**Hand-over after the visit to the stroke rehabilitation centre**

They want a modular knee-ankle leg exoskeleton for the right leg, for walking practice over ordinary floors with a therapist alongside. Some patients need help at one joint only, so the knee and ankle halves must work alone or together. They will take ten a year.

- **Wearers:** up to 70 kg, 410 to 460 mm from knee axis to ankle axis. Widths are up to 135 mm at the thigh, 115 at the knee, 105 at the calf, 85 at the shin and 90 at the ankle. Feet are up to 240 mm long.
- **Help:** short peaks in gait of 30 N m at the knee and 60 N m at the ankle. Swing speeds are 300°/s and 200°/s. Walking blocks last 20 minutes.
- **Movement:** knee from straight to 80° of flexion; ankle 15° toes up and 30° toes down. No control fault may drive the knee more than 2° past straight.
- **Feel:** light guidance and strong help must both yield to the patient, and both must be measured. With the power off, the leg must still move.
- **Size:** at most 5 kg with footwear, and at most 120 mm outside the leg, cables included. With the sole flat, nothing else on the leg may touch the floor.
- **Supply:** a floor cable from the customer's cabinet, 36 V and 240 W rated, with short peaks above that. Use is indoors and dry.
- **Cost:** parts and labour under €15,000 each.

The maker is a small precision engineering firm. It has machining, sheet work, printing and assembly in house, and the usual suppliers for castings, mouldings, forgings, extrusions, composites, springs, gears, textiles, electronics and finishing.

## Design

**1. What the two joints ask of a drive**

A motor on the joint axis is the obvious start. A 120 W motor of 66 mm, its 24 mm encoder and even a 40 mm reducer stack to 130 mm, which breaks the 120 mm limit. I use a linear actuator beside the leg, pulling and pushing on a crank.

- **Knee:** the anchor is 168 mm and the crank pin 45 mm from the axis. The lever is 37.7 mm straight, 45 mm at best and 28.9 mm at 80°. 30 N m / 0.0289 m = 1,040 N.
- **Ankle:** with 175 and 70 mm the lever stays between 58 and 70 mm. 60 N m / 0.0584 m = 1,030 N at full toes-down.

The forces match, so one actuator of 1,128 N peak serves both joints. That halves the number of different drive pieces, which the cost aim needs.

**2. An actuator that passes through its own joint**

With a single bearing beside the actuator, 1,128 N would act 30 mm off the bearing's middle. That is 34 N m of tilt on a thin bearing 6 mm wide. So each driven joint is a fork with a 40 x 50 x 6 bearing on each side. The crank plates stand 44 mm apart and the 40 mm cage swings between them. No axle crosses the fork.

A third bearing on the inner side of the leg guides the frame and is not driven. This saves a second actuator, but the cuffs must drag the inner side along.

**3. Motor, screw and speed**

A ball screw of 8 x 2 mm is driven through a 1:1 gear pair. The 33 mm centre distance puts the 22 mm motor alongside the cage with 2 mm to spare. Two housing windows of 21 x 17 mm let a key reach the gears' set screws. They would let a finger in too, so a screwed lid covers both.

- **Peak:** 1,128 N x 2 mm / (2π x 0.87) = 0.41 N m, 7.6 times the motor's lasting 54 mN m. A 5 mm lead would ask 19 times.
- **Lasting:** 54 mN m gives 148 N, or 6.6 N m at the knee and 10.3 N m at the ankle at their best levers.
- **Speed:** 300°/s on 45 mm is 236 mm/s, or 7,070 rpm. 200°/s on 70 mm is 244 mm/s, or 7,330 rpm.

An angular contact pair takes the thrust and the far journal floats. Four 6 mm rods guide the carriage. There is no brake, because the patient must be able to drive the joint back.

**4. Soft for guidance, stiff for push-off**

One soft spring stage of 48 N/mm would need 23.5 mm each way to reach 1,128 N. The cage would grow by at least 37 mm, and the ankle actuator's tail has only about 6 mm above the floor. I split the job:

- **Light forces:** two compression springs of 24 N/mm hold the nut in its carriage. 48 N/mm x 5 mm = 240 N, and then the nut meets acetal stops. Each spring is fitted 5.5 mm short, so neither comes loose. A linear potentiometer reads them.
- **Strong forces:** a coupler on the motor shaft twists 72° each way against torsion springs of 0.29 N m/rad. With the preload its dogs meet at 0.42 N m, just above the peak. Wound springs vary by more than that 2%, so each has to be measured before it is fitted. Encoders at both ends read the twist. The coupler spins within a finger's reach, so a 0.8 mm nylon guard stands round it on the motor plate. It leaves 1.2 mm to the cage, and has a 4 mm hole for the motor hub's set screw.

**5. A knee that stops at straight**

The carriage lands on urethane rings; the peak gives at most 1,128 N / 298 mm² = 3.8 MPa, on the ring that spans the cartridge's 14 mm bore. The cages are alike, and a 12 mm ring in place of a 5 mm one shortens the knee's stroke.

Behind the rings, a 5 mm dowel in each fork ring runs in an arc slot of its crank at 32 mm radius. The 0.2 mm gap closes after 0.36°. If the rings failed, 1,128 N x 37.7 mm = 42.5 N m would put 664 N on each dowel.

**6. Frame, length and modules**

The outer uprights are stock carbon tubes of 25 x 22 mm, bonded and cross-pinned. The plates could be carbon laminate, which is lighter. At ten a year, lay-up and trimming work against the cost aim, so they are laser-cut 7075. Fitted pins and studs carry the reversing torque in shear, so plates cannot creep under screws.

A tube below the knee slides into the ankle module's collar and sets 400 to 470 mm. At full length it still reaches 30 mm into the carbon tube.

**7. Holding the leg and foot**

Each cuff has a 6 mm rolled 7075 bow under a 0.5 mm skin, with foam inside. The bow carries the load across to the inner upright. The strap turns back through an eye, so its tapes carry half its pull.

The foot plate lies in a bought sandal, under the insole. Sole, plate and insole raise the foot by 33 mm, so the left sandal of the pair goes in the box, with 7 mm of firm foam under a 4 mm insole. The left one isn't in the model yet.

**8. Cables**

Motor and encoder leads have inline plugs, and potentiometer leads plug into a small board at the shin. Either module therefore comes off alone. Force-sensor leads have a loop for the stroke and a clip on the actuator. The board pulls open inputs low, so the cabinet can see a broken wire.

**9. Making ten a year**

- **Milled from stock:** housings, sliding plates, fork blocks, clamps and foot plate. Bearing seats that share a piece are cut in one set-up.
- **Laser-cut:** cranks, cheeks, joint covers, window lids and strap eyes, all flat, with fitted holes reamed. Where two pins join two pieces, both pieces are reamed together.
- **Turned:** hubs, pins, spring guides and arbors. Gears are hobbed and hard-anodised.
- **Cut flat and rolled:** cuff skins and bows.
- **Wound and peened:** both kinds of spring.
- **Printed:** coupler guards.
- **Bought:** motors, encoders, screws with nuts, bearings, bushes, rod ends, carbon tubes and sandal.

**10. Assembly and service**

1. Put the nut plates, springs and carriage on screw and rods; tighten the plates once the rods line them up.
2. Fit cartridge, bearings, end plate and buffers.
3. Fit pinion, gears, cover and window lid, then coupler, motor with the coupler guard, and encoders.
4. Press the stop dowels into the knee fork's two rings, then build the hinge units.
5. Bond and pin the tubes; fit hinges, anchors and sleeves.
6. Pin in the actuators and fit the joint covers.
7. Join outer and inner sides by cuffs and foot plate, with the axes in line; fit straps and cables; zero the sensors.

An actuator comes out by its anchor pin and two output pins; at the knee the joint cover comes off first, because its edge overlaps the outer pin.

**11. Check against the brief**

- **Modules alone or together:** they part at the collar and the plugs; the cabinet cuts the drives on open sensor inputs, so it must be set to ignore those of a module that is off; whether the knee module stays up on its two cuffs alone is to be tested.
- **Wearer's size:** met. Shank 400 to 470 mm for 410 to 460; clear widths 154, 128, 116, 96 and 102 mm from thigh to ankle for 135, 115, 105, 85 and 90; insole 254 mm for a foot of 240.
- **70 kg:** to be tested. Weight goes through foot plate and sole, not through the joints.
- **30 and 60 N m:** to be tested. Peak force gives 32.6 N m at 80° of knee flexion and, until its tail is raised, at least 65 N m at the ankle, but the motor's overload needs proof. At the knee's full 90.5° only 22.5 N m is left, which is weak for rising from a low seat.
- **Speeds:** to be tested, after 7,330 rpm is checked against the ball screw's limit.
- **20-minute blocks:** not met with full peaks. Lasting torque is a fraction of the peaks, so the drives limit current by motor heat. Heat goes with torque squared, so (10.3 / 60)² lets the ankle's peak fill only 3% of a stride, far less than a push-off. Both drives need more lasting torque, from larger motors or a reduction in place of the 1:1 gears, to be sized over a whole stride and tested; it may cost weight, speed or free movement, and a reduction needs softer coupler springs.
- **Range:** met, 0 to 90.5° at the knee for 80°, 20.8° up and 38° down at the ankle for 15° and 30°.
- **Past straight:** stops meet at 0.36° of the 2° allowed; flex under load, also when a fault runs the knee into them at full speed, has to be worked out and tested. The stops are not adjustable.
- **Yielding, measured help and free movement unpowered:** to be tested.
- **5 kg:** estimated at 4.34 kg without cables. That leaves 0.66 kg for the cables, the stronger drives and the cage's guard; to be weighed with all three.
- **120 mm outside the leg:** met with the leg straight, about 96 mm at the knee's cables; how far they bow out at a bent knee is to be tested.
- **Floor:** not met at door sills, which ordinary floors have. The tail is about 6 mm clear at full toes-down on a flat floor; what a loaded sole leaves of that is to be tested. A kerb or step could touch and trip the wearer, so the manual rules both out, and the ankle's anchor and crank pin must move up until the tail clears door sills; how far, and whether the shorter levers still give 60 N m, has to be worked out.
- **36 V, 240 W:** met by these motors: 54 mN m at 7,070 and at 7,330 rpm is 81 W at the shafts together, which leaves 159 W for losses; larger ones must keep their lasting draw within it too.
- **Indoors and dry:** met; the screws are open, so dust and splashes must stay away. Fingers can reach them and the moving carriage too, which is not safe, so the cage needs a guard. With only 2 mm between cage and cranks it must pass outside them, and its room beside the leg has to be worked out.
- **€15,000:** not costed; parts and labour have to be priced for ten a year, stronger drives and guard included. The shared actuator, flat plates, stock tubes and bought sandal serve it.

One more question stays open in the cuffs: the undriven inner side may lag by an estimated 4 to 9 mm at gait torque. This is to be tested; if it twists the cuffs on the leg, the bows must be stiffer.

The model that follows doesn't yet have the stronger drives, the higher tail or the cage's guard. I'll let nobody wear it before the last two are in, and deliver none before the first.

design.py (build123d, millimetres) builds the pieces and their assembly, and ends with product, the parts list, where each made piece names the folder of its shop programs. Its other words: bodies: what moves as one, the first standing still; joins: how the copies of a body hold; joints: a tree, each at 0 in the pose drawn; stops: copies that meet at the end of a range; loops: pins that close a linkage; couples: gears, screws, belts and cables; springs: their two ends; cables: drawn only; order: each copy with the way it comes from, and how far; show: about six seconds of the product at work; stands: false if it is held, hung or bolted down; yearly: how many are made in a year; spec: the ratings, loads, sizes and flows of such a product; drives: what moves each axis; tolerances: datums, sizes and fits that matter, by piece. Part 1 of 4:

FILE: design.py
"""Modular knee-ankle-foot exoskeleton for the right leg, with two linear series elastic actuators."""
import math
from collections import defaultdict, namedtuple
from contextlib import contextmanager

from build123d import *


# ---------------------------------------------------------------- skeleton
# Each module has its origin where its axis crosses the actuator's middle plane: x ahead, y toward the leg, z along the upright.
ACTUATOR_PLANE, ANKLE_HEIGHT = -95, 112  # with the sole flat, the actuator's tail clears the floor up to full plantarflexion
SHANK, SHANK_MIN, SHANK_MAX = 410, 400, 470
SHANK_LEAN = 7
KNEE_FLEXION, DORSIFLEXION, PLANTARFLEXION = 90.5, 20.8, 38
KNEE_FRAME, KNEE_FRAME_ANGLE, KNEE_CRANK, KNEE_CRANK_ANGLE = 168, 27, 45, 70
ANKLE_FRAME, ANKLE_FRAME_ANGLE, ANKLE_CRANK, ANKLE_CRANK_ANGLE = 175, 15, 70, 75
KNEE_CRANK_BACK = KNEE_FRAME_ANGLE + 180 - KNEE_CRANK_ANGLE  # crank pins, in degrees back from straight up
ANKLE_CRANK_BACK = ANKLE_FRAME_ANGLE + ANKLE_CRANK_ANGLE

# ---------------------------------------------------------------- holes
PITCH = {2.5: 0.45, 3: 0.5, 4: 0.7, 5: 0.8, 8: 1.25}
TAP_DRILL = {2.5: 2.05, 3: 2.5, 4: 3.3, 5: 4.2}
CLEAR = {2.5: 2.9, 3: 3.4, 4: 4.5, 5: 5.5, 8: 8.4}
SINK = {3: 6.72, 4: 8.96}  # ISO 10642 heads
CLOSE_CLEAR = {3: 3.2}  # ISO 273 fine, for screws in shear
RUN_OUT = 4  # pitches of plain hole under a blind thread
LEAD_IN, PLAY, CLAMP_GAP = 0.3, 0.04, 0.2  # the gap lets screws clamp a bearing ring before the faces meet


def four(x, y, centre=0):
    return [(centre + i * x, j * y) for i, j in ((1, 1), (-1, 1), (-1, -1), (1, -1))]


def polar(radius, angle):
    return radius * math.cos(math.radians(angle)), radius * math.sin(math.radians(angle))


def circle_of(count, radius, first=0):
    return [polar(radius, first + 360 * k / count) for k in range(count)]


def behind(radius, angle):
    """A point in side view (ahead, up), so many degrees back from straight up."""
    return polar(radius, 90 + angle)


# ---------------------------------------------------------------- actuator
# Origin on the ball screw's axis, in the housing's underside; z toward the rod end, the motor at -x.
MODULE, TEETH = 1.5, 22
MOTOR_X = -MODULE * TEETH
HOUSING_L, HOUSING_W, HOUSING_H, HOUSING_R, HOUSING_BEVEL = 78, 43, 41, 4, 2.5
HOUSING_X = MOTOR_X / 2
FLOOR, CAVITY_L, CAVITY_W, CAVITY_R = 8, 71, 37.5, 5.5
MOTOR_FLOOR, MOTOR_FLOOR_L = 5, 33  # thinner where it carries only the motor
FLOOR_POCKET_L, FLOOR_POCKET_W, FLOOR_POCKET_H, FLOOR_POCKET_STEP = 12, 17, 5.5, 12.5  # each side of the pinion's bearing
COVER_L, COVER_W, COVER_T, COVER_R, COVER_PLAY = 73, 39, 7, 6, 0.15
COVER_POCKET_L, COVER_POCKET_W, COVER_POCKET_R, COVER_POCKET_H = 17, 19, 5.5, 5
COVER_Z = HOUSING_H - COVER_T
WINDOW_L, WINDOW_H, WINDOW_R, WINDOW_Z = 21, 17, 5, 22  # on the outer side only, for the gears' set screws
LID_L, LID_H, LID_TAB_L, LID_R = 60, 21, 34, 2
COVER_SCREW_Z, COVER_SCREW_DEPTH = COVER_Z + COVER_T / 2, 6
COVER_SCREW_XS, COVER_SCREW_YS = [HOUSING_X + step for step in (-26, 0, 26)], (-7, 7)
ROD_D, ROD_FREE, ROD_SEAT, ROD_TAP = 6, 158, 2, 9
RODS = four(15, 15)
CAGE, CAGE_R, END_PLATE_T, END_PLATE_BEVEL = 40, 5, 6, 0.8
# For the force sensor's lead: at the knee a clip on the end plate's edge; at the ankle a channel across its corner, into which the lead dips at the end of the stroke.
END_CLIP_SCREW, END_CLIP_TAP = (CAGE / 2, 9, -END_PLATE_T / 2), 5.5
CHANNEL_R, CHANNEL_ANGLE, CHANNEL_W, CHANNEL_H, CHANNEL_DROP = 14.7, -45, 5, 2.5, 3
# The carriage ends its travel, and with it the joint's range, on urethane rings round the screw; they bear under 4 MPa at the peak force.
BUFFER_D, BUFFER_BORE, BUFFER_L, KNEE_BUFFER_L, BUFFER_SEAT_D, BUFFER_SEAT_H = 24, 12, 5, 12, 26, 1.5
THRUST_BEARING, END_BEARING, PINION_BEARING = (6, 17, 6), (5, 11, 5), (4, 9, 4)  # 706A, 685, F684
PINION_FLANGE_D, PINION_FLANGE_T, END_LIP_D = 10.3, 1, 8.5
PINION_SEAT_D, END_SEAT_D = PINION_BEARING[1] + PLAY / 2, END_BEARING[1] + PLAY / 2  # room for retaining compound
CARTRIDGE, CARTRIDGE_R, CARTRIDGE_H, CARTRIDGE_SPIGOT, THRUST_LIP, THRUST_LIP_D = 25, 4, 8, 20, 2.5, 14
THRUST_TOP = FLOOR - THRUST_LIP
THRUST_BOTTOM = THRUST_TOP - 2 * THRUST_BEARING[2]
CARTRIDGE_SCREWS = four(9, 9)
SCREW_D, SCREW_LEAD, SCREW_THREAD, SCREW_GROOVE, SCREW_KEY = 8, 2, 140, 0.7, 2.5  # a hex key holds it while the lock nut is tightened
COLLAR_D, COLLAR_H = 9, 1.5
GEAR_Z, GEAR_BORE, GEAR_HUB_D, GEAR_HUB_H, GEAR_FACE, BACKLASH = 14.5, 5, 13, 5.5, 5, 0.1
GEAR_RECESS_D, GEAR_RECESS_H = 24, 3.5
FLAT_DEPTH, FLAT_L, SHAFT_D, SHAFT_COLLAR_D = 0.5, 6, 4, 5.6
STANDOFF_D, STANDOFF_L, STANDOFF_TAP = 5, 45, 7
STANDOFFS = four(8, 12)
GUARD_IN, GUARD_OUT, GUARD_KEY_D = 3, 3.8, 4  # the coupler guard's faces, as radii round the standoffs' axes
MOTOR_D, MOTOR_L, MOTOR_PILOT_D, MOTOR_SHAFT_L, MOTOR_PLATE_T, PLATE_EAR_R = 22, 66, 10, 12, 3, 3.5
MOTOR_SCREWS, TAIL_SCREWS = circle_of(3, 8.5), circle_of(2, 8.5)
MOTOR_Z = -STANDOFF_L - MOTOR_PLATE_T
TAIL_PLATE_T, TAIL_PLATE_BORE, POST_D, POST_BORE, POST_L = 3, 8, 5, 3.2, 7.5
ENCODER_D, ENCODER_H, ENCODER_EAR_T, ENCODER_HUB_D, ENCODER_SET_Z, ENCODER_SHAFT_L = 21, 14, 1.5, 10, 4.5, 10
ENCODER_REACH, ENCODER_TURN = 14, 70
ENCODER_POSTS, ENCODER_MOUNT = circle_of(2, ENCODER_REACH), circle_of(2, ENCODER_REACH, ENCODER_TURN)
ROD_END_L, ROD_END_D, ROD_END_W, ROD_END_SHANK, ANCHOR_PIN_D = 36, 24, 12, 16, 8
MOTOR_CAPS, ENCODER_CAP, SEAM = (4, 7), 4, 0.3  # where the end caps meet their cases

# coupler: two hubs and a sleeve; each torsion spring winds one way, and two opposed dogs pass it the other way, with no side force on the shafts
COUPLER_D, COUPLER_BORE, COUPLER_GAP, COUPLER_BOSS, COUPLER_WEB, COUPLER_SET_Z = 17, 13.4, 1.5, 6.5, 2, 2.6
COUPLER_RIM, DOG_H, SPRING_ROOM, TWIST = 5.4, 2, 13, 72
DOG_ANGLE, HUB_DOGS, SLEEVE_DOGS = (180 - TWIST) / 2, (90, 270), (0, 180)
SLEEVE_TURN = HUB_DOGS[0] + DOG_ANGLE  # at rest the dogs touch
# Each gives 0.29 N m/rad. Of its preload, 6 degrees settle the coil on its arbor; the dogs then meet at 0.42 N m, just above the peak force.
TORSION_WIRE, TORSION_R, TORSION_PITCH, TORSION_LEG, TORSION_PRELOAD, LEG_SLOT = 1.6, 5.6, 1.7, 5, 17, 2
TORSION_ANGLE = 6 * 360 + SLEEVE_TURN
# An arbor pressed through the sleeve and a bush pressed into each hub carry the coils, and keep sleeve and motor hub in line on the pinion shaft.
ARBOR_D, ARBOR_SEAT_D, ARBOR_BORE, ARBOR_REACH, PILOT_SEAT_H = 9.06, 9, 4.1, 6.4, 1.5
ARBOR_L, PILOT_L = COUPLER_WEB + 2 * ARBOR_REACH, PILOT_SEAT_H + ARBOR_REACH
SLEEVE_Z = -COUPLER_GAP - COUPLER_BOSS - SPRING_ROOM - COUPLER_WEB / 2
PINION_END = SLEEVE_Z - COUPLER_WEB / 2 - SPRING_ROOM + 1

# carriage: origin on the screw's axis, level with the output pins
BUSH_D, SLIDER_T = 7, 3.5
NUT_D, NUT_L, NUT_FLANGE_D, NUT_FLANGE_W, NUT_FLANGE_T, NUT_BOSS = 14, 22, 28, 21, 4, 1.5
NUT_SCREWS = [polar(11, angle) for angle in (30, 150, 210, 330)]
NUT_PLATE_L, NUT_PLATE_W, NUT_EAR_ROOT, NUT_CBORE_D, NUT_CBORE_H, NUT_PLATE_FILLET = 31, 24, (12, 9), 6, 3.2, 2
# Each spring gives 24 N/mm over 10; both are preloaded to just over half of that, so neither leaves its seat, and the nut meets its stop at 240 N.
SPRING_WIRE, SPRING_D, SPRING_COILS, SPRING_FREE, SPRING_L, SPRING_TRAVEL = 2.9, 24, 3.2, 30.5, 25, 5
SPRING_Z = NUT_FLANGE_T / 2 + NUT_BOSS + SLIDER_T
GUIDE_FLANGE_D, GUIDE_FLANGE_T, GUIDE_D, GUIDE_BORE, GUIDE_PILOT_D, GUIDE_PILOT_H = 24, 1, 14.4, 9, 12, 2.5
GUIDE_SEAT_D, GUIDE_SEAT_H = 17.4, 3  # centres the closed end coil; the working coils run clear
CARRIAGE_HALF = SPRING_Z + SPRING_L + GUIDE_FLANGE_T
GUIDE_L = CARRIAGE_HALF - NUT_L / 2 - SPRING_TRAVEL
SIDE_Y, SIDE_T, SIDE_W, SIDE_WAIST, SIDE_END, SIDE_FILLET, SIDE_TAP = 13, 6, 20, 15, 9, 3, 5.5
SIDE_SCREWS = four(6.5, SIDE_Y + SIDE_T / 2)
SIDE_POCKET_W, SIDE_POCKET_L, SIDE_POCKET_H, SIDE_POCKET_Y = 10, 18, 4, 16
BOSS_D, BOSS_H, OUTPUT_PIN_D, OUTPUT_PIN_L, OUTPUT_PIN_BORE, OUTPUT_PIN_SEAT = 13, 1.5, 8, 7.5, 4.2, 3
OUTPUT_PIN_Y = SIDE_Y + SIDE_T + BOSS_H - OUTPUT_PIN_SEAT
CRANK_BUSH_D, CRANK_BUSH_L, CRANK_BUSH_FLANGE_D, CRANK_BUSH_FLANGE_T = 10, 4, 15, 1  # ISO 3547 flanged bush
POT_X, POT_T, POT_W, POT_TAB_R, POT_STROKE = 18.5, 5, 9, 6, 25

# ---------------------------------------------------------------- joints
PLATE_T, FORK_HALF, RING_GAP = 2.5, 22, 1.5
RING_Y = FORK_HALF + PLATE_T + RING_GAP
KNEE_INNER_Y, ANKLE_INNER_Y = 169, 143  # rings on the inner side of the leg
JOINT_BEARING = (40, 50, 6)  # 6708
RING_D, RING_T, RING_LIP_D = 81, 7, 47.5
KIDNEY_IN, KIDNEY_OUT, SPOKE_W, KIDNEY_R = 27.5, 39, 6, 3.5
RING_SCREWS = circle_of(6, 37)
# The knee's hard stops: a dowel in each ring of the fork runs in a slot of its crank, and meets the slot's ends a third of a degree after the carriage has met its buffers.
DOWEL_D, STOP_PIN_L, STOP_PIN_PROUD, STOP_R, STOP_SLOT_W, STOP_LOBE_W = 5, 10, 3.8, 32, 5.4, 13
STOP_SEAT_D = DOWEL_D - 0.02  # reamed under size: only its press fit holds the m6 dowel
ROOT_HOLE_D, ROOT_HOLES = 9.5, [polar((KIDNEY_IN + KIDNEY_OUT) / 2, 90 + side * 17) for side in (-1, 1)]  # each side of the dowel
TAB_W, TAB_T, TAB_STEP, TAB_TOP, TAB_FILLET, TAB_R = 26, 5, 44, 68, 6, 2
TAB_SCREWS = [(0, 63), (-8, 53), (8, 53)]
RETAINER_T, JOINT_COVER_D, JOINT_COVER_T = 1.5, 84, 2
HUB_PILOT_D, HUB_PILOT_H, HUB_BORE, HUB_WEB, HUB_RECESS_D, HUB_FLANGE_D, HUB_FLANGE_T = 24, 2.3, 21, 4, 37, 42.5, 1
HUB_SCREWS = circle_of(4, 16.5, 45)
HUB_SPACER_H = RING_GAP + RING_T - JOINT_BEARING[2]
HOLDER_D, HOLDER_T, HOLDER_SPIGOT_D, HOLDER_SPIGOT_H, HOLDER_LEAD, HOLDER_LEAD_D = 39, 3.5, 24, 1, (0, -8), 4
DIAL_Z, HOLDER_TOP = JOINT_COVER_T - HOLDER_SPIGOT_H, JOINT_COVER_T + HOLDER_T
HOLDER_SCREWS, DIAL_SCREWS = circle_of(6, 16), circle_of(2, 8)
DIAL_D, DIAL_T, DIAL_ROTOR_D = 22, 5, 8  # rotary potentiometer
PLUG_H, PLUG_FLANGE_D, PLUG_FLANGE_T, SPINDLE_L = 3, 23, 0.7, 6.7
BLOCK_Z, BLOCK_W, BLOCK_LIP, BLOCK_FLOOR, BLOCK_R, BLOCK_TAP, GLUE = 48, 30, 1.5, 1.5, 1, 8.5, 0.1
BLOCK_NECK_D, BLOCK_NECK_H = 29, 8  # lengthens the tube's socket to more than its diameter
BLOCK_POCKET_D, BLOCK_POCKET_H, BLOCK_POCKET_Y = 9, 10, 19  # from below, between the tab's screws
BLOCK_CORE_D, BLOCK_CORE_DEPTH, BLOCK_CORE_X = 6, 12, 8.5  # under the tabs, each side of the cross pin
RELIEF_W, RELIEF_H, RELIEF_DEPTH, RELIEF_R = 24, 5, 1.5, 6.5  # in the lower edges, for the linear potentiometer at full flexion
TUBE_D, TUBE_BORE = 25, 22
TUBE_Z = BLOCK_Z + BLOCK_FLOOR
# A cross pin passes right through each bonded tube and its block, and takes the screws of the plates on both sides.
CROSS_PIN_D, CROSS_PIN_TAP, CROSS_HOLE_D = 7, 10, 7.1
CROSS_PIN_L = 2 * (FORK_HALF + PLATE_T - CLAMP_GAP)
WASHER_T = 0.8  # ISO 7089, M4
DISC_R, CRANK_TIP_R, CRANK_ROOT_R = 38.5, 8.5, 24
CRANK_FILLET = 2  # where a crank's arm leaves its plate and bends at every step
INNER_DISC_R, HINGE_DISC_R = 30, 24  # the fork's inner crank, and the plates on the inner side of the leg
CRANK_WINDOW, HINGE_WINDOW, STIRRUP_WINDOW = [((0, -55), 20), ((0, -94), 14)], [((0, -40), 12), ((0, -94), 8)], [((6, -37), 10), ((15, -37), 10)]

# sleeves, anchors and shank link
SLEEVE_D, SLEEVE_L, SLEEVE_FILLET, LUG_X, LUG_H, LUG_R, SLIT = 28, 104, 6.5, -31, 46, 1.5, 1.5
LUG_W = ROD_END_W + 1  # the rod end still slips in between the cheeks when the clamp is drawn shut
LUG_SCREW_X, LUG_SCREW_STEP, EAR_X, EAR_Z, EAR_SCREW_X, EAR_SCREW_ZS = -23.5, 20, -25.5, 78, -20, (85, 97)
TUBE_SEAT, NOTCH_X, NOTCH_FILLET, PAD_W, PAD_Y = EAR_Z - SLIT, -14.5, 3, 14, 20
THIGH_SLEEVE_Z, ANKLE_SLEEVE_Z, CLAMP_Z, CLAMP_H = 222, 151, 134, 42
CHEEK_TIP_R, CHEEK_R, CHEEK_X = 10.5, 4, -16.5
LINK_BORE, LINK_L, LINK_PLAY = 19, 160, 0.1  # at full length it still reaches 30 into the carbon tube
# Fitted studs and pins carry the reversing torque in shear, so that cheeks and cranks cannot slip under their screws.
STUD_D, STUD_L = 6, 16.8  # short enough to let the lug close on a tube that is 0.25 under size
# A dowel right through the knee's anchor clamp and its tube fixes the anchor's height, whatever the clamp's grip.
CLAMP_PIN_MOUTH, CLAMP_PIN_HOLE_D = (0, -SLEEVE_D / 2, CLAMP_H / 2), 5.1
SHANK_BLOCK_TOP, SHANK_BLOCK_H, SHANK_BLOCK_D, SHANK_BLOCK_W, SHANK_BLOCK_TAP = -111, 34, 27, 26, 10.6
SHANK_SCREWS = [(-9, -138), (9, -138)]
SHANK_CORES, SHANK_CORE_D, SHANK_CORE_DEPTH = [(x, z) for x in (-8.5, 8.5) for z in (-117, -128)], 7, 11  # under the outer crank
SHANK_PLATE_END, SHANK_PLATE_R, SHANK_PLATE_W, SHANK_PLATE_KNEE = -152, 6, 38, (0, -45)
UPRIGHT_W, UPRIGHT_T = 25, 3
JOGGLE, JOGGLE_Z, JOGGLE_ANGLE, JOGGLE_R = 32, 77, 35, 15  # the inner upright steps out round the thigh

# Only the outer upright is driven, so the bow drags the inner one along. Its heads are bonded and screwed to the uprights.
CUFF_T, CUFF_H, LINER_T, BRACKET_T, BRACKET_X, BRACKET_ANGLE = 0.5, 55, 4, 1, -13, 25
BOW_T, HEAD_R, HEAD_NECK_X, HEAD_FILLET, CUFF_MOUNT_STEP, SHANK_PIN_STEP = 6, 7, -8, 8, 28, 20
CUFF_PLATE_BACK, CUFF_FRONT, CUFF_PLATE_H, CUFF_PLATE_T, CUFF_PLATE_R = -9, 33, 44, 3, 2
# A strap is clamped to the outer cuff plate, passes through an eye on the inner upright and is turned back on itself, so its tapes carry half of its pull.
STRAP_T, STRAP_X, CUFF_SCREW_X, CUFF_SCREW_Z = 1.5, 17, 25, 12
BAR_L, BAR_W, BAR_T, PAD_COVER_R, PAD_PLAY = 35, 11, 3, 8, 0.5
EYE_W, EYE_BAR, EYE_RAIL, EYE_PLAY, EYE_WINDOW_X, EYE_WINDOW_D = 6, 6, 6, 4, 8, 16
HOOK_L, TAPE_W, TAPE_T = 90, 38, 1.5  # loop tape covers the whole front of the strap
THIGH_CUFF_Z, THIGH_DROP = THIGH_SLEEVE_Z + LUG_H / 2, 90
CALF_CUFF_Z, SHIN_CUFF_Z = SHANK_BLOCK_TOP - SHANK_BLOCK_H / 2, ANKLE_SLEEVE_Z + LUG_H / 2
# outer, inner: the faces of cuff plate and inner upright; upright: its thickness; drop: the fall from one face to the other; back: where the shell's round begins;
# crown: the straight between two rounds; bow: its height; step: between the screws of a head; strap, corner: the strap's width and the radius of its corners
Cuff = namedtuple("Cuff", "outer inner upright drop back crown bow step strap corner")
CUFFS = {
    "Thigh": Cuff(PAD_Y + CUFF_PLATE_T, KNEE_INNER_Y + JOGGLE - UPRIGHT_T, UPRIGHT_T, THIGH_DROP, 33, 38, 13, CUFF_MOUNT_STEP, 56, 38),
    "Calf": Cuff(FORK_HALF + PLATE_T + CUFF_PLATE_T, KNEE_INNER_Y - RING_GAP - PLATE_T, PLATE_T, 0, 40, 0, 13, SHANK_PIN_STEP, 44, 8),
    "Shin": Cuff(PAD_Y + CUFF_PLATE_T, ANKLE_INNER_Y - UPRIGHT_T, UPRIGHT_T, 0, 33, 0, 18, CUFF_MOUNT_STEP, 44, 22),
}

# foot
STIRRUP_OUT, STIRRUP_IN = FORK_HALF + PLATE_T, ANKLE_INNER_Y - RING_GAP - PLATE_T
FOOT_Y, FOOT_HALF = (STIRRUP_OUT + STIRRUP_IN) / 2, (STIRRUP_IN - STIRRUP_OUT) / 2
SOLE_T, INSOLE_T, INSOLE_INSET = 22, 4, 6
FOOT_PLATE_T, FOOT_SKIN, FLANGE_T, FOOT_FILLET = 7, 1, 3, 10  # the plate lies on the sole, under the insole
FLANGE_X, FLANGE_L, FLANGE_TOP, FLANGE_R, HEEL_SCREW_Z, HEEL_SCREW_STEP = 15, 48, 63, 5, 55, 32
HEEL_SCREW_XS = (FLANGE_X - HEEL_SCREW_STEP / 2, FLANGE_X + HEEL_SCREW_STEP / 2)
TONGUE_BACK, TONGUE_FRONT, TONGUE_W, TONGUE_R, ROOT_FILLET, ARM_W, ARM_FILLET = -31, 135, 44, 12, 20, 16, 8.5
SOLE_SCREWS, SOLE_SCREW_L, SOLE_SCREW_HEAD = [(-24, 0), (30, 10)], 20, 8
TOE_POCKET, HEEL_POCKET = [((52, 0), 7), ((115, 0), 17)], [((-4, 2), 13), ((12, 8), 7)]
HEEL_SPACER_T, HEEL_SLOT_L, HEEL_SLOT_W, HEEL_PIN_D, HEEL_TAP = 12, 21, 9, 8, 8.5
SOLE_OUTLINE = [(-66, 0), (-54, -28), (-15, -37), (45, -40), (115, -51), (165, -43), (197, -14), (200, 14), (180, 40), (120, 50), (50, 39), (-15, 37), (-54, 28)]

# harness
BOARD_L, BOARD_W, BOARD_T, BOARD_R, BOARD_AT = 44, 44, 1.6, 2, (161, -20, 240)
POT_SOCKETS, TETHER_SOCKET = [(x, 4) for x in (-15, -5, 5, 15)], (0, -4)  # latching, and open toward the board's edges
# Ties hold the leads down on the board's edges, so that it hangs on their jackets and not on the plugs.
BOARD_TIE_W, BOARD_TIE_HOLE, BOARD_TIE_Y, PAIR_TIE_SPAN, LEAD_TIE_SPAN = 2.5, 3, 18.5, 15, 5
PAIR_TIES, LEAD_TIE = [(x, BOARD_TIE_Y) for x in (-10, 10)], (TETHER_SOCKET[0], -BOARD_TIE_Y)
BOARD_TIE_HOLES = [(x + side * span / 2, y) for (x, y), span in ((PAIR_TIES[0], PAIR_TIE_SPAN), (PAIR_TIES[1], PAIR_TIE_SPAN), (LEAD_TIE, LEAD_TIE_SPAN)) for side in (-1, 1)]
CLIP_BORE, CLIP_T, CLIP_W, CLIP_REACH, TIE_W = 12, 1, 8, 25.5, 3.5
MOTOR_CABLE, ENCODER_CABLE, SENSOR_CABLE, BOARD_CABLE = 7, 3, 2.5, 3.5
LEAD_CLIP_T, LEAD_CLIP_W, LEAD_CLIP_REACH = 0.5, 6, 8  # holds a force sensor's lead to its actuator
TIE_REACH, TIE_LOOP_R, KNEE_TIE_Z, ANKLE_TIE_Z, ANKLE_TIE_ANGLE = 21, 9, 186, 142, -120  # where a bundle crosses its upright
MOTOR_PLUG, ENCODER_PLUG, PLUG_OFFSET = (34, 14, 24), (22, 7, 13), 12  # long, thick and wide; each lies beside its bundle
MOTOR_STRAND, OUTER_STRANDS, INNER_STRANDS = -140, (-45, -2), (125, 45)  # where the cables lie round a bundle's middle
TETHER_PLUG_D, TETHER_PLUG_L, TETHER_PLUG_AT, TETHER_R = 36, 56, (310, -20), 6.5

UP, DOWN, AHEAD, BACK, IN, OUT = (0, 0, 1), (0, 0, -1), (1, 0, 0), (-1, 0, 0), (0, 1, 0), (0, -1, 0)
BASE = (Align.CENTER, Align.CENTER, Align.MIN)


# ================================================================ features
def level(points, z):
    return [(x, y, z) for x, y in points]


def holes(mouths, way, d, depth):
    with Locations(*[Plane(mouth, z_dir=way) for mouth in mouths]):
        Cylinder(d / 2, depth, align=BASE, mode=Mode.SUBTRACT)


def countersinks(mouths, way, d, depth):
    with Locations(*[Plane(mouth, z_dir=way) for mouth in mouths]):
        Cone(d / 2, d / 2 - depth, depth, align=BASE, mode=Mode.SUBTRACT)


def seats(mouths, way, d, depth):
    """Bores that fit, with their lead-in."""
    holes(mouths, way, d, depth)
    countersinks(mouths, way, d + 2 * LEAD_IN, 2 * LEAD_IN)


def blind_threads(mouths, way, size, depth):
    holes(mouths, way, size, depth)
    holes(mouths, way, TAP_DRILL[size], depth + RUN_OUT * PITCH[size])


def step(d, z0, z1, lead=()):
    """One diameter of a turned piece; lead names the ends that are chamfered."""
    low, high = LEAD_IN * (z0 in lead), LEAD_IN * (z1 in lead)
    outline = [(0, z0), (d / 2 - low, z0), (d / 2, z0 + low), (d / 2, z1 - high), (d / 2 - high, z1), (0, z1)]
    with BuildSketch(Plane.XZ) as half:
        Polygon(*dict.fromkeys(outline), align=None)
    revolve(half.sketch, Axis.Z)


def flat(d, z, length=FLAT_L):
    """A flat on the +x side of a shaft."""
    with Locations((d / 2 - FLAT_DEPTH, 0, z)):
        Box(d, 2 * d, length, align=(Align.MIN, Align.CENTER, Align.CENTER), mode=Mode.SUBTRACT)


def seams(d, heights, wide=SEAM):
    """The fine grooves where the parts of a round piece meet."""
    with BuildSketch(Plane.XZ) as grooves, Locations(*[(d / 2, z) for z in heights]):
        Rectangle(2 * SEAM, wide)
    revolve(grooves.sketch, Axis.Z, mode=Mode.SUBTRACT)


def hull(*rounds):
    """The outline stretched round circles (centre, radius) that follow each other anticlockwise."""
    spans = []
    for (a, ra), (b, rb) in zip(rounds, rounds[1:] + rounds[:1]):
        angle = math.degrees(math.atan2(b[1] - a[1], b[0] - a[0]) - math.acos((ra - rb) / math.dist(a, b)))
        spans.append((Vector(a) + polar(ra, angle), Vector(b) + polar(rb, angle), angle))
    with BuildSketch() as outline:
        with BuildLine():
            for (start, end, angle), (following, _, onward), (centre, r) in zip(spans, spans[1:] + spans[:1], rounds[1:] + rounds[:1]):
                Line(start, end)
                ThreePointArc(end, Vector(centre) + polar(r, angle + (onward - angle) % 360 / 2), following)
        make_face()
    return outline.sketch


def inside_corners(outline):
    """The sharp re-entrant corners of the sketch that is being built."""
    face = outline.faces()[0]
    around = lambda v: sum(face.is_inside(Vector(v) + polar(0.2, a)) for a in range(5, 360, 15))
    return [v for v in face.outer_wire().vertices() if around(v) > 13]


def spacer(d, bore, height):
    with BuildPart() as part:
        Cylinder(d / 2, height, align=BASE)
        holes([(0, 0, 0)], UP, bore, height)
    return part.part


# ================================================================ actuator pieces
def cover_screw_mouths(length, width):
    """Where the cover's screws enter an outline of that size, by the way they point."""
    return {IN: [(x, -width / 2, COVER_SCREW_Z) for x in COVER_SCREW_XS],
            OUT: [(x, width / 2, COVER_SCREW_Z) for x in COVER_SCREW_XS],
            AHEAD: [(HOUSING_X - length / 2, y, COVER_SCREW_Z) for y in COVER_SCREW_YS]}


def at_motor(points):
    return [(MOTOR_X + x, y) for x, y in points]


def motor_floor():
    with BuildSketch() as outline, Locations((HOUSING_X - (CAVITY_L - MOTOR_FLOOR_L) / 2, 0)):
        RectangleRounded(MOTOR_FLOOR_L, CAVITY_W, CAVITY_R)
    return outline.sketch


def floor_pockets():
    with BuildSketch() as outline, Locations(*at_motor(circle_of(2, FLOOR_POCKET_STEP))):
        RectangleRounded(FLOOR_POCKET_L, FLOOR_POCKET_W, CAVITY_R)
    return outline.sketch


def make_gear_housing():
    with BuildPart() as part:
        with BuildSketch(), Locations((HOUSING_X, 0)):
            RectangleRounded(HOUSING_L, HOUSING_W, HOUSING_R)
        extrude(amount=HOUSING_H)
        chamfer(part.edges().group_by(Axis.Z)[0], HOUSING_BEVEL)
        with BuildSketch(Plane.XY.offset(COVER_Z)), Locations((HOUSING_X, 0)):
            RectangleRounded(COVER_L, COVER_W, COVER_R)
        extrude(amount=COVER_T, mode=Mode.SUBTRACT)
        chamfer(part.faces().sort_by(Axis.Z)[-1].inner_wires()[0].edges(), LEAD_IN)
        with BuildSketch(Plane.XY.offset(FLOOR)), Locations((HOUSING_X, 0)):
            RectangleRounded(CAVITY_L, CAVITY_W, CAVITY_R)
        extrude(amount=HOUSING_H, mode=Mode.SUBTRACT)
        extrude(Pos(0, 0, FLOOR) * motor_floor(), FLOOR - MOTOR_FLOOR, DOWN, mode=Mode.SUBTRACT)
        extrude(Pos(0, 0, FLOOR) * floor_pockets(), FLOOR_POCKET_H, DOWN, mode=Mode.SUBTRACT)
        with BuildSketch(Plane.XZ), Locations((0, WINDOW_Z), (MOTOR_X, WINDOW_Z)):
            RectangleRounded(WINDOW_L, WINDOW_H, WINDOW_R)
        extrude(amount=HOUSING_W, mode=Mode.SUBTRACT)
        seats([(0, 0, 0)], UP, CARTRIDGE_SPIGOT, THRUST_TOP)
        holes([(0, 0, 0)], UP, THRUST_LIP_D, FLOOR)
        seats([(MOTOR_X, 0, MOTOR_FLOOR)], DOWN, PINION_SEAT_D, MOTOR_FLOOR)
        seats(level(RODS, 0), UP, ROD_D, ROD_SEAT)
        holes(level(RODS + CARTRIDGE_SCREWS + at_motor(STANDOFFS), 0), UP, CLEAR[3], FLOOR)
        for way, mouths in cover_screw_mouths(HOUSING_L, HOUSING_W).items():
            holes(mouths, way, CLOSE_CLEAR[3], HOUSING_R)
    return part.part


def make_gear_cover():
    with BuildPart() as part:
        with BuildSketch(Plane.XY.offset(COVER_Z)), Locations((HOUSING_X, 0)):
            RectangleRounded(COVER_L - COVER_PLAY, COVER_W - COVER_PLAY, COVER_R)
        extrude(amount=COVER_T)
        chamfer(part.edges().group_by(Axis.Z)[0], LEAD_IN)
        seats([(MOTOR_X, 0, COVER_Z)], UP, PINION_SEAT_D, COVER_T)
        holes([(0, 0, COVER_Z)], UP, CLEAR[8], COVER_T)
        holes(level(at_motor(ENCODER_MOUNT), COVER_Z), UP, 3, COVER_T)
        with BuildSketch(Plane.XY.offset(COVER_Z)), Locations((HOUSING_X, 0)):
            RectangleRounded(COVER_POCKET_L, COVER_POCKET_W, COVER_POCKET_R)
        extrude(amount=COVER_POCKET_H, mode=Mode.SUBTRACT)
        for way, mouths in cover_screw_mouths(COVER_L, COVER_W).items():
            blind_threads(mouths, way, 3, COVER_SCREW_DEPTH)
    return part.part


def make_window_lid():
    """In side view; two of the gear cover's screws hold it, and it is as thick as the cable clip under the third."""
    screws = [(x, COVER_SCREW_Z) for x in COVER_SCREW_XS[1:]]
    with BuildPart() as part:
        with BuildSketch():
            with Locations((HOUSING_X, WINDOW_Z)):
                RectangleRounded(LID_L, LID_H, LID_R)
            with Locations(((screws[0][0] + screws[1][0]) / 2, (WINDOW_Z + HOUSING_H) / 2)):
                RectangleRounded(LID_TAB_L, HOUSING_H - WINDOW_Z, LID_R)
        extrude(amount=CLIP_T)
        holes(level(screws, 0), UP, CLEAR[3], CLIP_T)
    return part.part


def make_bearing_cartridge():
    """Flange and spigot stand clear of the housing, so the screws clamp the outer rings."""
    top = THRUST_TOP - LEAD_IN
    with BuildPart() as part:
        with BuildSketch(Plane.XY.offset(-CARTRIDGE_H)):
            RectangleRounded(CARTRIDGE, CARTRIDGE, CARTRIDGE_R)
        extrude(amount=CARTRIDGE_H - CLAMP_GAP)
        step(CARTRIDGE_SPIGOT - PLAY, -CLAMP_GAP, top, [top])
        seats([(0, 0, top)], DOWN, THRUST_BEARING[1], top - THRUST_BOTTOM)
        holes([(0, 0, -CARTRIDGE_H)], UP, THRUST_LIP_D, CARTRIDGE_H)
        holes(level(CARTRIDGE_SCREWS, 0), DOWN, 3, CARTRIDGE_H)
    return part.part


def make_end_plate():
    with BuildPart() as part:
        with BuildSketch():
            RectangleRounded(CAGE, CAGE, CAGE_R)
        extrude(amount=-END_PLATE_T)
        chamfer(part.edges().group_by(Axis.Z)[0], END_PLATE_BEVEL)
        holes([(0, 0, 0)], DOWN, BUFFER_SEAT_D, BUFFER_SEAT_H)
        seats([(0, 0, -BUFFER_SEAT_H)], DOWN, END_SEAT_D, END_BEARING[2] - BUFFER_SEAT_H)
        holes([(0, 0, 0)], DOWN, END_LIP_D, END_PLATE_T)
        seats(level(RODS, 0), DOWN, ROD_D, ROD_SEAT)
        holes(level(RODS, 0), DOWN, CLEAR[3], END_PLATE_T)
        with Locations(Location(polar(CHANNEL_R, CHANNEL_ANGLE), CHANNEL_ANGLE)):
            Box(CHANNEL_W, 2 * CAGE, 2 * CHANNEL_H, mode=Mode.SUBTRACT)
        blind_threads([END_CLIP_SCREW], BACK, 3, END_CLIP_TAP)
    return part.part


def make_carriage_end():
    with BuildPart() as part:
        with BuildSketch() as outline:
            RectangleRounded(CAGE, CAGE, CAGE_R)
            with Locations((POT_X + POT_T / 2 - POT_TAB_R, 0)):
                Circle(POT_TAB_R)
            fillet(inside_corners(outline), CAGE_R + 1)
        extrude(amount=SLIDER_T)
        seats(level(RODS, SLIDER_T), DOWN, BUSH_D, SLIDER_T)
        holes([(0, 0, 0)], UP, GUIDE_PILOT_D, SLIDER_T)
        holes(level(SIDE_SCREWS, 0), UP, CLEAR[3], SLIDER_T)
        holes([(POT_X, 0, 0)], UP, CLEAR[2.5], SLIDER_T)
    return part.part


def make_nut_plate():
    """z = 0 is the spring's seat; the boss bears on the nut's flange."""
    top = SLIDER_T + NUT_BOSS
    with BuildPart() as part:
        with BuildSketch() as outline:
            Rectangle(NUT_PLATE_L, NUT_PLATE_W)
            for rod, root in zip(RODS, four(*NUT_EAR_ROOT)):
                add(hull((root, CAGE_R), (rod, CAGE_R)))
            fillet(inside_corners(outline), NUT_PLATE_FILLET)
        extrude(amount=SLIDER_T)
        with BuildSketch():
            Circle(NUT_FLANGE_D / 2)
            Rectangle(NUT_FLANGE_D + 1, NUT_FLANGE_W, mode=Mode.INTERSECT)
        extrude(amount=top)
        seats([(0, 0, top)], DOWN, NUT_D, top)
        seats(level(RODS, 0), UP, BUSH_D, SLIDER_T)
        holes(level(NUT_SCREWS[::2], 0), UP, CLEAR[3], top)
        holes(level(NUT_SCREWS[::2], 0), UP, NUT_CBORE_D, NUT_CBORE_H)
        holes(level(NUT_SCREWS[1::2], 0), UP, 3, top)
    return part.part


def side_screw_mouths(end):
    return [(x, end * CARRIAGE_HALF, SIDE_T / 2) for x, _ in SIDE_SCREWS[:2]]


def make_carriage_side():
    with BuildPart() as part:
        with BuildSketch():
            Rectangle(SIDE_W, 2 * CARRIAGE_HALF)
            with Locations((SIDE_WAIST / 2 + SIDE_W / 2, 0), (-SIDE_WAIST / 2 - SIDE_W / 2, 0)):
                RectangleRounded(SIDE_W, 2 * (CARRIAGE_HALF - SIDE_END), SIDE_FILLET, mode=Mode.SUBTRACT)
        extrude(amount=SIDE_T)
        step(BOSS_D, SIDE_T, SIDE_T + BOSS_H, [SIDE_T + BOSS_H])
        seats([(0, 0, SIDE_T + BOSS_H)], DOWN, OUTPUT_PIN_D, OUTPUT_PIN_SEAT)
        holes([(0, 0, 0)], UP, 4, SIDE_T)
        with BuildSketch(), Locations((0, SIDE_POCKET_Y), (0, -SIDE_POCKET_Y)):
            RectangleRounded(SIDE_POCKET_W, SIDE_POCKET_L, SIDE_FILLET + 0.5)
        extrude(amount=SIDE_POCKET_H, mode=Mode.SUBTRACT)
        for end, way in ((1, OUT), (-1, IN)):
            blind_threads(side_screw_mouths(end), way, 3, SIDE_TAP)
    return part.part


def make_spring_guide():
    """Guides its spring, and stops the nut at the end of the soft range."""
    with BuildPart() as part:
        step(GUIDE_PILOT_D - 0.1, -GUIDE_PILOT_H, 0, [-GUIDE_PILOT_H])
        step(GUIDE_FLANGE_D, 0, GUIDE_FLANGE_T)
        step(GUIDE_SEAT_D, GUIDE_FLANGE_T, GUIDE_FLANGE_T + GUIDE_SEAT_H, [GUIDE_FLANGE_T + GUIDE_SEAT_H])
        step(GUIDE_D, GUIDE_FLANGE_T, GUIDE_L, [GUIDE_L])
        holes([(0, 0, GUIDE_L)], DOWN, GUIDE_BORE, GUIDE_L + GUIDE_PILOT_H)
    return part.part


def make_compression_spring():
    return spacer(SPRING_D, SPRING_D - 2 * SPRING_WIRE, SPRING_L)


def make_thrust_collar():
    return spacer(COLLAR_D, THRUST_BEARING[0] + 0.1, COLLAR_H)


def gear_outline():
    """Involute teeth of 20 degrees, one of them on +x."""
    pitch_r, pressure = MODULE * TEETH / 2, math.radians(20)
    base_r, tip_r, root_r = pitch_r * math.cos(pressure), pitch_r + MODULE, pitch_r - 1.25 * MODULE
    involute = lambda angle: math.tan(angle) - angle
    half = lambda r: math.degrees((math.pi * MODULE / 2 - BACKLASH) / (2 * pitch_r) + involute(pressure) - involute(math.acos(min(base_r / r, 1))))
    with BuildSketch() as outline:
        with BuildLine():
            for middle in (360 * k / TEETH for k in range(TEETH)):
                for side in (-1, 1):
                    flank = [polar(r, middle + side * half(r)) for r in (root_r, base_r, pitch_r, tip_r)]
                    Line(*flank[:2])
                    ThreePointArc(*flank[1:])
                CenterArc((0, 0), tip_r, middle - half(tip_r), 2 * half(tip_r))
                CenterArc((0, 0), root_r, middle + half(root_r), 360 / TEETH - 2 * half(root_r))
        make_face()
    return outline.sketch


def make_spur_gear():
    top = GEAR_HUB_H + GEAR_FACE
    with BuildPart() as part:
        extrude(Pos(0, 0, GEAR_HUB_H) * gear_outline(), GEAR_FACE, UP)
        step(GEAR_HUB_D, 0, GEAR_HUB_H, [0])
        holes([(0, 0, top)], DOWN, GEAR_RECESS_D, GEAR_RECESS_H)
        seats([(0, 0, 0)], UP, GEAR_BORE, top)
        holes([(0, 0, GEAR_HUB_H / 2)], AHEAD, 3, GEAR_HUB_D)
    return part.part


PINION_LOW, PINION_HIGH, PINION_TOP = MOTOR_FLOOR + PINION_FLANGE_T, COVER_Z - PINION_FLANGE_T - 0.2, HOUSING_H + ENCODER_SHAFT_L
PINION_FLATS = [(SHAFT_D, -COUPLER_GAP - COUPLER_BOSS / 2), (GEAR_BORE, GEAR_Z + GEAR_HUB_H / 2 + 0.5), (SHAFT_D, HOUSING_H + ENCODER_SET_Z)]


def make_pinion_shaft():
    with BuildPart() as part:
        step(SHAFT_D - PLAY / 2, PINION_END, PINION_LOW, [PINION_END])
        step(SHAFT_COLLAR_D, PINION_LOW, GEAR_Z)
        step(GEAR_BORE - 0.02, GEAR_Z, PINION_HIGH)
        step(SHAFT_D - PLAY / 2, PINION_HIGH, PINION_TOP, [PINION_TOP])
        for d, z in PINION_FLATS:
            flat(d, z)
    return part.part


def spring_cup(floor, dogs):
    """The cup of one torsion spring, opening along the plane's normal: a bore, two dogs at those angles and a slot for the spring's leg."""
    holes([floor.origin], floor.z_dir, COUPLER_BORE, COUPLER_RIM + DOG_H)
    with BuildSketch(floor.offset(COUPLER_RIM)) as gaps:
        for dog in dogs:
            Polygon((0, 0), *[polar(COUPLER_D, dog + a) for a in (DOG_ANGLE / 2, 90, 180 - DOG_ANGLE / 2)], align=None)
    extrude(gaps.sketch, DOG_H, floor.z_dir, mode=Mode.SUBTRACT)
    with BuildSketch(floor) as slot, Locations((TORSION_R + TORSION_WIRE / 2 - LEG_SLOT / 2, 0)):
        Rectangle(LEG_SLOT, COUPLER_D)
    extrude(slot.sketch, COUPLER_RIM + DOG_H, floor.z_dir, mode=Mode.SUBTRACT)


def make_coupler_hub():
    with BuildPart() as part:
        step(COUPLER_D, 0, COUPLER_BOSS + COUPLER_RIM + DOG_H, [0])
        spring_cup(Plane.XY.offset(COUPLER_BOSS), HUB_DOGS)
        holes([(0, 0, COUPLER_BOSS)], DOWN, ARBOR_SEAT_D, PILOT_SEAT_H)
        seats([(0, 0, 0)], UP, SHAFT_D, COUPLER_BOSS)
        holes([(0, 0, COUPLER_SET_Z)], AHEAD, 3, COUPLER_D)
    return part.part


def make_coupler_sleeve():
    with BuildPart() as part:
        Cylinder(COUPLER_D / 2, COUPLER_WEB + 2 * (COUPLER_RIM + DOG_H))
        for way in (UP, DOWN):
            spring_cup(Plane((0, 0, 0), AHEAD, way).offset(COUPLER_WEB / 2), SLEEVE_DOGS)
        holes([(0, 0, -COUPLER_WEB / 2)], UP, ARBOR_SEAT_D, COUPLER_WEB)
    return part.part


def arbor(length):
    with BuildPart() as part:
        step(ARBOR_D, 0, length, [0, length])
        holes([(0, 0, 0)], UP, ARBOR_BORE, length)
    return part.part


def make_spring_arbor():
    return arbor(ARBOR_L)


def make_pilot_bush():
    return arbor(PILOT_L)


def torsion_path(hand):
    """Leg, coils and leg; it climbs from the sleeve's web along z times hand."""
    rise = TORSION_PITCH * TORSION_ANGLE / 360
    with BuildLine() as wire:
        coils = Helix(TORSION_PITCH, rise, TORSION_R, center=(0, 0, (SPRING_ROOM - rise) / 2))
        Line(coils @ 0 - (0, TORSION_LEG), coils @ 0)
        Line(coils @ 1, coils @ 1 + polar(TORSION_LEG, TORSION_ANGLE + 90))
    return wire.wire() if hand > 0 else wire.wire().mirror(Plane.XY)


def torsion_spring(hand):
    with BuildPart() as part:
        for run in torsion_path(hand).edges():
            with BuildSketch(Plane(run @ 0, z_dir=((run % 0).X, (run % 0).Y, 0))):
                Circle(TORSION_WIRE / 2)
            sweep(path=run, is_frenet=run.geom_type != GeomType.LINE)
    return part.part


def make_right_torsion_spring():
    return torsion_spring(1)


def make_left_torsion_spring():
    return torsion_spring(-1)


def make_motor_standoff():
    with BuildPart() as part:
        Cylinder(STANDOFF_D / 2, STANDOFF_L, align=BASE)
        blind_threads([(0, 0, 0)], UP, 3, STANDOFF_TAP)
        blind_threads([(0, 0, STANDOFF_L)], DOWN, 3, STANDOFF_TAP)
    return part.part


def make_motor_plate():
    with BuildPart() as part:
        extrude(hull(*[(post, PLATE_EAR_R + 0.5) for post in STANDOFFS]), MOTOR_PLATE_T, UP)
        holes([(0, 0, 0)], UP, MOTOR_PILOT_D, MOTOR_PLATE_T)
        holes(level(STANDOFFS, 0), UP, CLEAR[3], MOTOR_PLATE_T)
        holes(level(MOTOR_SCREWS, 0), UP, CLEAR[2.5], MOTOR_PLATE_T)
    return part.part


def make_coupler_guard():
    """Stands on the motor plate, round standoffs and coupler; the motor hub's set screw goes in through its hole."""
    key_z = STANDOFF_L + 2 * SLEEVE_Z + COUPLER_GAP + COUPLER_SET_Z
    with BuildPart() as part:
        extrude(hull(*[(post, GUARD_OUT) for post in STANDOFFS]), STANDOFF_L - CLAMP_GAP, UP)
        extrude(hull(*[(post, GUARD_IN) for post in STANDOFFS]), STANDOFF_L, UP, mode=Mode.SUBTRACT)
        holes([(0, 0, key_z)], (*polar(1, -90 + 180 / TEETH), 0), GUARD_KEY_D, MOTOR_D)
    return part.part


def two_ears(d, posts):
    with BuildSketch() as outline:
        for post in posts:
            add(hull(((0, 0), d / 2), (post, PLATE_EAR_R)))
    return outline.sketch


def make_encoder_plate():
    with BuildPart() as part:
        extrude(two_ears(MOTOR_D + 1, ENCODER_MOUNT), TAIL_PLATE_T, UP)
        holes([(0, 0, 0)], UP, TAIL_PLATE_BORE, TAIL_PLATE_T)
        holes(level(TAIL_SCREWS, 0), UP, CLEAR[2.5], TAIL_PLATE_T)
        holes(level(ENCODER_MOUNT, 0), UP, 3, TAIL_PLATE_T)
    return part.part


def make_encoder_post():
    return spacer(POST_D, POST_BORE, POST_L)


def pin(d, bore, length):
    with BuildPart() as part:
        step(d - PLAY / 2, 0, length, [0, length])
        holes([(0, 0, 0)], UP, bore, length)
    return part.part


ANCHOR_PIN_L = LUG_W + 2 * PLATE_T - CLAMP_GAP


def make_output_pin():
    return pin(OUTPUT_PIN_D, OUTPUT_PIN_BORE, OUTPUT_PIN_L)


def make_cheek_stud():
    return pin(STUD_D, 4, STUD_L)


def tapped_pin(d, length, size, depth):
    with BuildPart() as part:
        step(d - PLAY, 0, length, [0, length])
        blind_threads([(0, 0, 0)], UP, size, depth)
        blind_threads([(0, 0, length)], DOWN, size, depth)
    return part.part


def make_cross_pin():
    return tapped_pin(CROSS_PIN_D, CROSS_PIN_L, 4, CROSS_PIN_TAP)


def make_anchor_pin():
    return pin(ANCHOR_PIN_D, 5, ANCHOR_PIN_L)


# ================================================================ joint pieces
def kidneys():
    """The six windows between the ring's spokes; the last lies under the tab."""
    with BuildSketch() as windows:
        Circle(KIDNEY_OUT)
        Circle(KIDNEY_IN, mode=Mode.SUBTRACT)
        for angle in (0, 60, 120):
            Rectangle(RING_D, SPOKE_W, rotation=angle, mode=Mode.SUBTRACT)
    return [window.fillet_2d(KIDNEY_R, window.vertices()) for window in windows.faces().sort_by(Axis.Y)]


def make_bearing_ring():
    """z = 0 faces the crank plate; the tab points along +y, and in place of the window under it stands the seat of the stop pin."""
    *windows, _ = kidneys()
    with BuildPart() as part:
        with BuildSketch() as outline:
            Circle(RING_D / 2)
            with Locations((0, TAB_TOP / 2)):
                RectangleRounded(TAB_W - 0.1, TAB_TOP, TAB_R)
            fillet(inside_corners(outline), TAB_FILLET)
            add(windows, mode=Mode.SUBTRACT)
        extrude(amount=RING_T)
        holes(level(ROOT_HOLES, 0), UP, ROOT_HOLE_D, RING_T)
        holes([(0, STOP_R, 0)], UP, STOP_SEAT_D, RING_T)
        with Locations((0, TAB_STEP, TAB_T)):
            Box(RING_D, TAB_TOP, RING_T, align=(Align.CENTER, Align.MIN, Align.MIN), mode=Mode.SUBTRACT)
        seats([(0, 0, RING_T)], DOWN, JOINT_BEARING[1], JOINT_BEARING[2])
        holes([(0, 0, 0)], UP, RING_LIP_D, RING_T)
        holes(level(RING_SCREWS, 0), UP, 3, RING_T)
        holes(level(TAB_SCREWS, 0), UP, CLEAR[4], TAB_T)
    return part.part

def make_bearing_retainer():
    with BuildPart() as part:
        with BuildSketch():
            Circle(RING_D / 2)
            Circle(RING_LIP_D / 2, mode=Mode.SUBTRACT)
            add(kidneys(), mode=Mode.SUBTRACT)
        extrude(amount=RETAINER_T)
        holes(level(RING_SCREWS, 0), UP, CLEAR[3], RETAINER_T)
    return part.part


HUB_SEAT_L = HUB_SPACER_H + JOINT_BEARING[2]


def make_joint_hub():
    """z = 0 is the face of the crank plate."""
    top = HUB_SEAT_L + HUB_FLANGE_T
    with BuildPart() as part:
        step(HUB_PILOT_D - PLAY, -HUB_PILOT_H, CLAMP_GAP, [-HUB_PILOT_H])
        step(JOINT_BEARING[0], CLAMP_GAP, HUB_SEAT_L, [CLAMP_GAP])
        step(HUB_FLANGE_D, HUB_SEAT_L, top)
        holes([(0, 0, top)], DOWN, HUB_RECESS_D, top - HUB_WEB)
        seats([(0, 0, HUB_WEB)], DOWN, HUB_BORE, HUB_WEB + HUB_PILOT_H)
        holes(level(HUB_SCREWS, 0), UP, 3, HUB_WEB)
    return part.part


def make_hub_spacer():
    return spacer(HUB_FLANGE_D, JOINT_BEARING[0] + 0.1, HUB_SPACER_H)


def make_joint_cover():
    with BuildPart() as part:
        Cylinder(JOINT_COVER_D / 2, JOINT_COVER_T, align=BASE)
        holes([(0, 0, 0)], UP, HOLDER_SPIGOT_D, JOINT_COVER_T)
        holes(level(RING_SCREWS, 0), UP, CLEAR[3], JOINT_COVER_T)
        holes(level(HOLDER_SCREWS, 0), UP, 2.5, JOINT_COVER_T)
    return part.part


def make_sensor_holder():
    with BuildPart() as part:
        step(HOLDER_SPIGOT_D - 0.3, DIAL_Z, JOINT_COVER_T, [DIAL_Z])
        step(HOLDER_D, JOINT_COVER_T, HOLDER_TOP, [HOLDER_TOP])
        holes(level(HOLDER_SCREWS + DIAL_SCREWS, 0), UP, CLEAR[2.5], HOLDER_TOP)
        holes(level([HOLDER_LEAD], 0), UP, HOLDER_LEAD_D, HOLDER_TOP)
    return part.part


def make_sensor_spindle():
    """Bonded into the outer hub, set to the middle of the track; its flat turns the rotary potentiometer."""
    with BuildPart() as part:
        step(HUB_BORE - PLAY, -PLUG_H, 0, [-PLUG_H])
        step(PLUG_FLANGE_D, 0, PLUG_FLANGE_T)
        step(SHAFT_D - PLAY, PLUG_FLANGE_T, SPINDLE_L, [SPINDLE_L])
        flat(SHAFT_D - PLAY, PLUG_FLANGE_T + SPINDLE_L / 2, SPINDLE_L)
    return part.part


FORK_PIN_Z, BLOCK_TOP = TAB_SCREWS[0][1], TAB_TOP + BLOCK_NECK_H
BLOCK_POCKETS = circle_of(2, BLOCK_POCKET_Y, 90)


def block_screw_mouths(end):
    return [(x, end * RING_Y, z) for x, z in TAB_SCREWS[1:]]


def block_core_mouths(end):
    return [(side * BLOCK_CORE_X, end * RING_Y, FORK_PIN_Z) for side in (-1, 1)]


def block_reliefs():
    with BuildSketch(Plane.XY.offset(BLOCK_Z)) as outline, Locations(*circle_of(2, BLOCK_W / 2 - RELIEF_DEPTH + RELIEF_W / 2)):
        RectangleRounded(RELIEF_W, RELIEF_W, RELIEF_R)
    return outline.sketch


def make_fork_block():
    with BuildPart() as part:
        with BuildSketch(Plane.XY.offset(BLOCK_Z)):
            RectangleRounded(BLOCK_W, 2 * (RING_Y + BLOCK_LIP), BLOCK_R)
            with Locations((0, RING_Y + BLOCK_LIP), (0, -RING_Y - BLOCK_LIP)):
                Rectangle(TAB_W, 2 * BLOCK_LIP, mode=Mode.SUBTRACT)
        extrude(amount=TAB_TOP - BLOCK_Z)
        step(BLOCK_NECK_D, TAB_TOP, BLOCK_TOP)
        seats([(0, 0, BLOCK_TOP)], DOWN, TUBE_D + GLUE, BLOCK_TOP - TUBE_Z)
        holes([(0, 0, BLOCK_Z)], UP, TUBE_BORE, BLOCK_FLOOR)
        holes(level(BLOCK_POCKETS, BLOCK_Z), UP, BLOCK_POCKET_D, BLOCK_POCKET_H)
        extrude(block_reliefs(), RELIEF_H, UP, mode=Mode.SUBTRACT)
        seats([(0, -RING_Y, FORK_PIN_Z)], IN, CROSS_PIN_D, 2 * RING_Y)
        for end, way in ((1, OUT), (-1, IN)):
            holes(block_core_mouths(end), way, BLOCK_CORE_D, BLOCK_CORE_DEPTH)
            blind_threads(block_screw_mouths(end), way, 4, BLOCK_TAP)
    return part.part


KNEE_PIN, ANKLE_PIN = behind(KNEE_CRANK, KNEE_CRANK_BACK), behind(ANKLE_CRANK, ANKLE_CRANK_BACK)
HEEL_SCREWS = [(x, HEEL_SCREW_Z - ANKLE_HEIGHT) for x in HEEL_SCREW_XS]


def pair(z, pitch=CUFF_MOUNT_STEP):
    return [(0, z - pitch / 2), (0, z + pitch / 2)]


def shank_plate_foot(width):
    return [((side * (width / 2 - SHANK_PLATE_R), SHANK_PLATE_END + SHANK_PLATE_R), SHANK_PLATE_R) for side in (-1, 1)]


def knee_crank_outline(radius):
    """With the slot of the stop pin; a small disc gets a lobe round it."""
    with BuildLine() as travel:
        CenterArc((0, 0), STOP_R, 90, KNEE_FLEXION)
    with BuildSketch() as outline:
        add(hull(((0, 0), radius), (SHANK_PLATE_KNEE, DISC_R - SHANK_PLATE_R)))
        add(hull((SHANK_PLATE_KNEE, DISC_R - SHANK_PLATE_R), *shank_plate_foot(SHANK_PLATE_W)))
        add(hull(((0, 0), CRANK_ROOT_R), (KNEE_PIN, CRANK_TIP_R)))
        if radius < STOP_R + STOP_LOBE_W / 2:
            SlotArc(travel.edge(), STOP_LOBE_W)
            add([hull(((0, 0), radius), (behind(STOP_R, angle), STOP_LOBE_W / 2)) for angle in (0, KNEE_FLEXION)])
        fillet(inside_corners(outline), CRANK_FILLET)
        SlotArc(travel.edge(), STOP_SLOT_W, mode=Mode.SUBTRACT)
    return outline.sketch


def stirrup_outline(radius):
    return hull(((0, 0), radius), *[(screw, FLANGE_L / 2 - HEEL_SCREW_STEP / 2) for screw in HEEL_SCREWS])


def ankle_crank_outline(radius):
    with BuildSketch() as outline:
        add(stirrup_outline(radius))
        add(hull(((0, 0), CRANK_ROOT_R), (ANKLE_PIN, CRANK_TIP_R)))
        fillet(inside_corners(outline), CRANK_FILLET)
    return outline.sketch


def hinge_plate(outline, hub_side, bores, window=None):
    """A plate on a joint hub, in side view; z points to the robot's outer side. hub_side is 1 if the hub lies on its top; bores are (diameter, places)."""
    sunk, way = (0, UP) if hub_side > 0 else (PLATE_T, DOWN)
    with BuildPart() as part:
        extrude(outline, PLATE_T, UP)
        holes([(0, 0, 0)], UP, HUB_PILOT_D, PLATE_T)
        holes(level(HUB_SCREWS, 0), UP, CLEAR[3], PLATE_T)
        countersinks(level(HUB_SCREWS, sunk), way, SINK[3], (SINK[3] - CLEAR[3]) / 2)
        for d, places in bores:
            holes(level(places, 0), UP, d, PLATE_T)
        if window:
            extrude(hull(*window), PLATE_T, UP, mode=Mode.SUBTRACT)
    return part.part


SHANK_PINS = pair(CALF_CUFF_Z, SHANK_PIN_STEP)
KNEE_FITS = [(CRANK_BUSH_D, [KNEE_PIN]), (CROSS_PIN_D, SHANK_PINS)]
ANKLE_FITS = [(CRANK_BUSH_D, [ANKLE_PIN]), (HEEL_PIN_D, HEEL_SCREWS)]


def make_knee_outer_crank():
    return hinge_plate(knee_crank_outline(DISC_R), 1, [*KNEE_FITS, (CLEAR[4], SHANK_SCREWS)])


def make_knee_inner_crank():
    return hinge_plate(knee_crank_outline(INNER_DISC_R), -1, KNEE_FITS, CRANK_WINDOW)
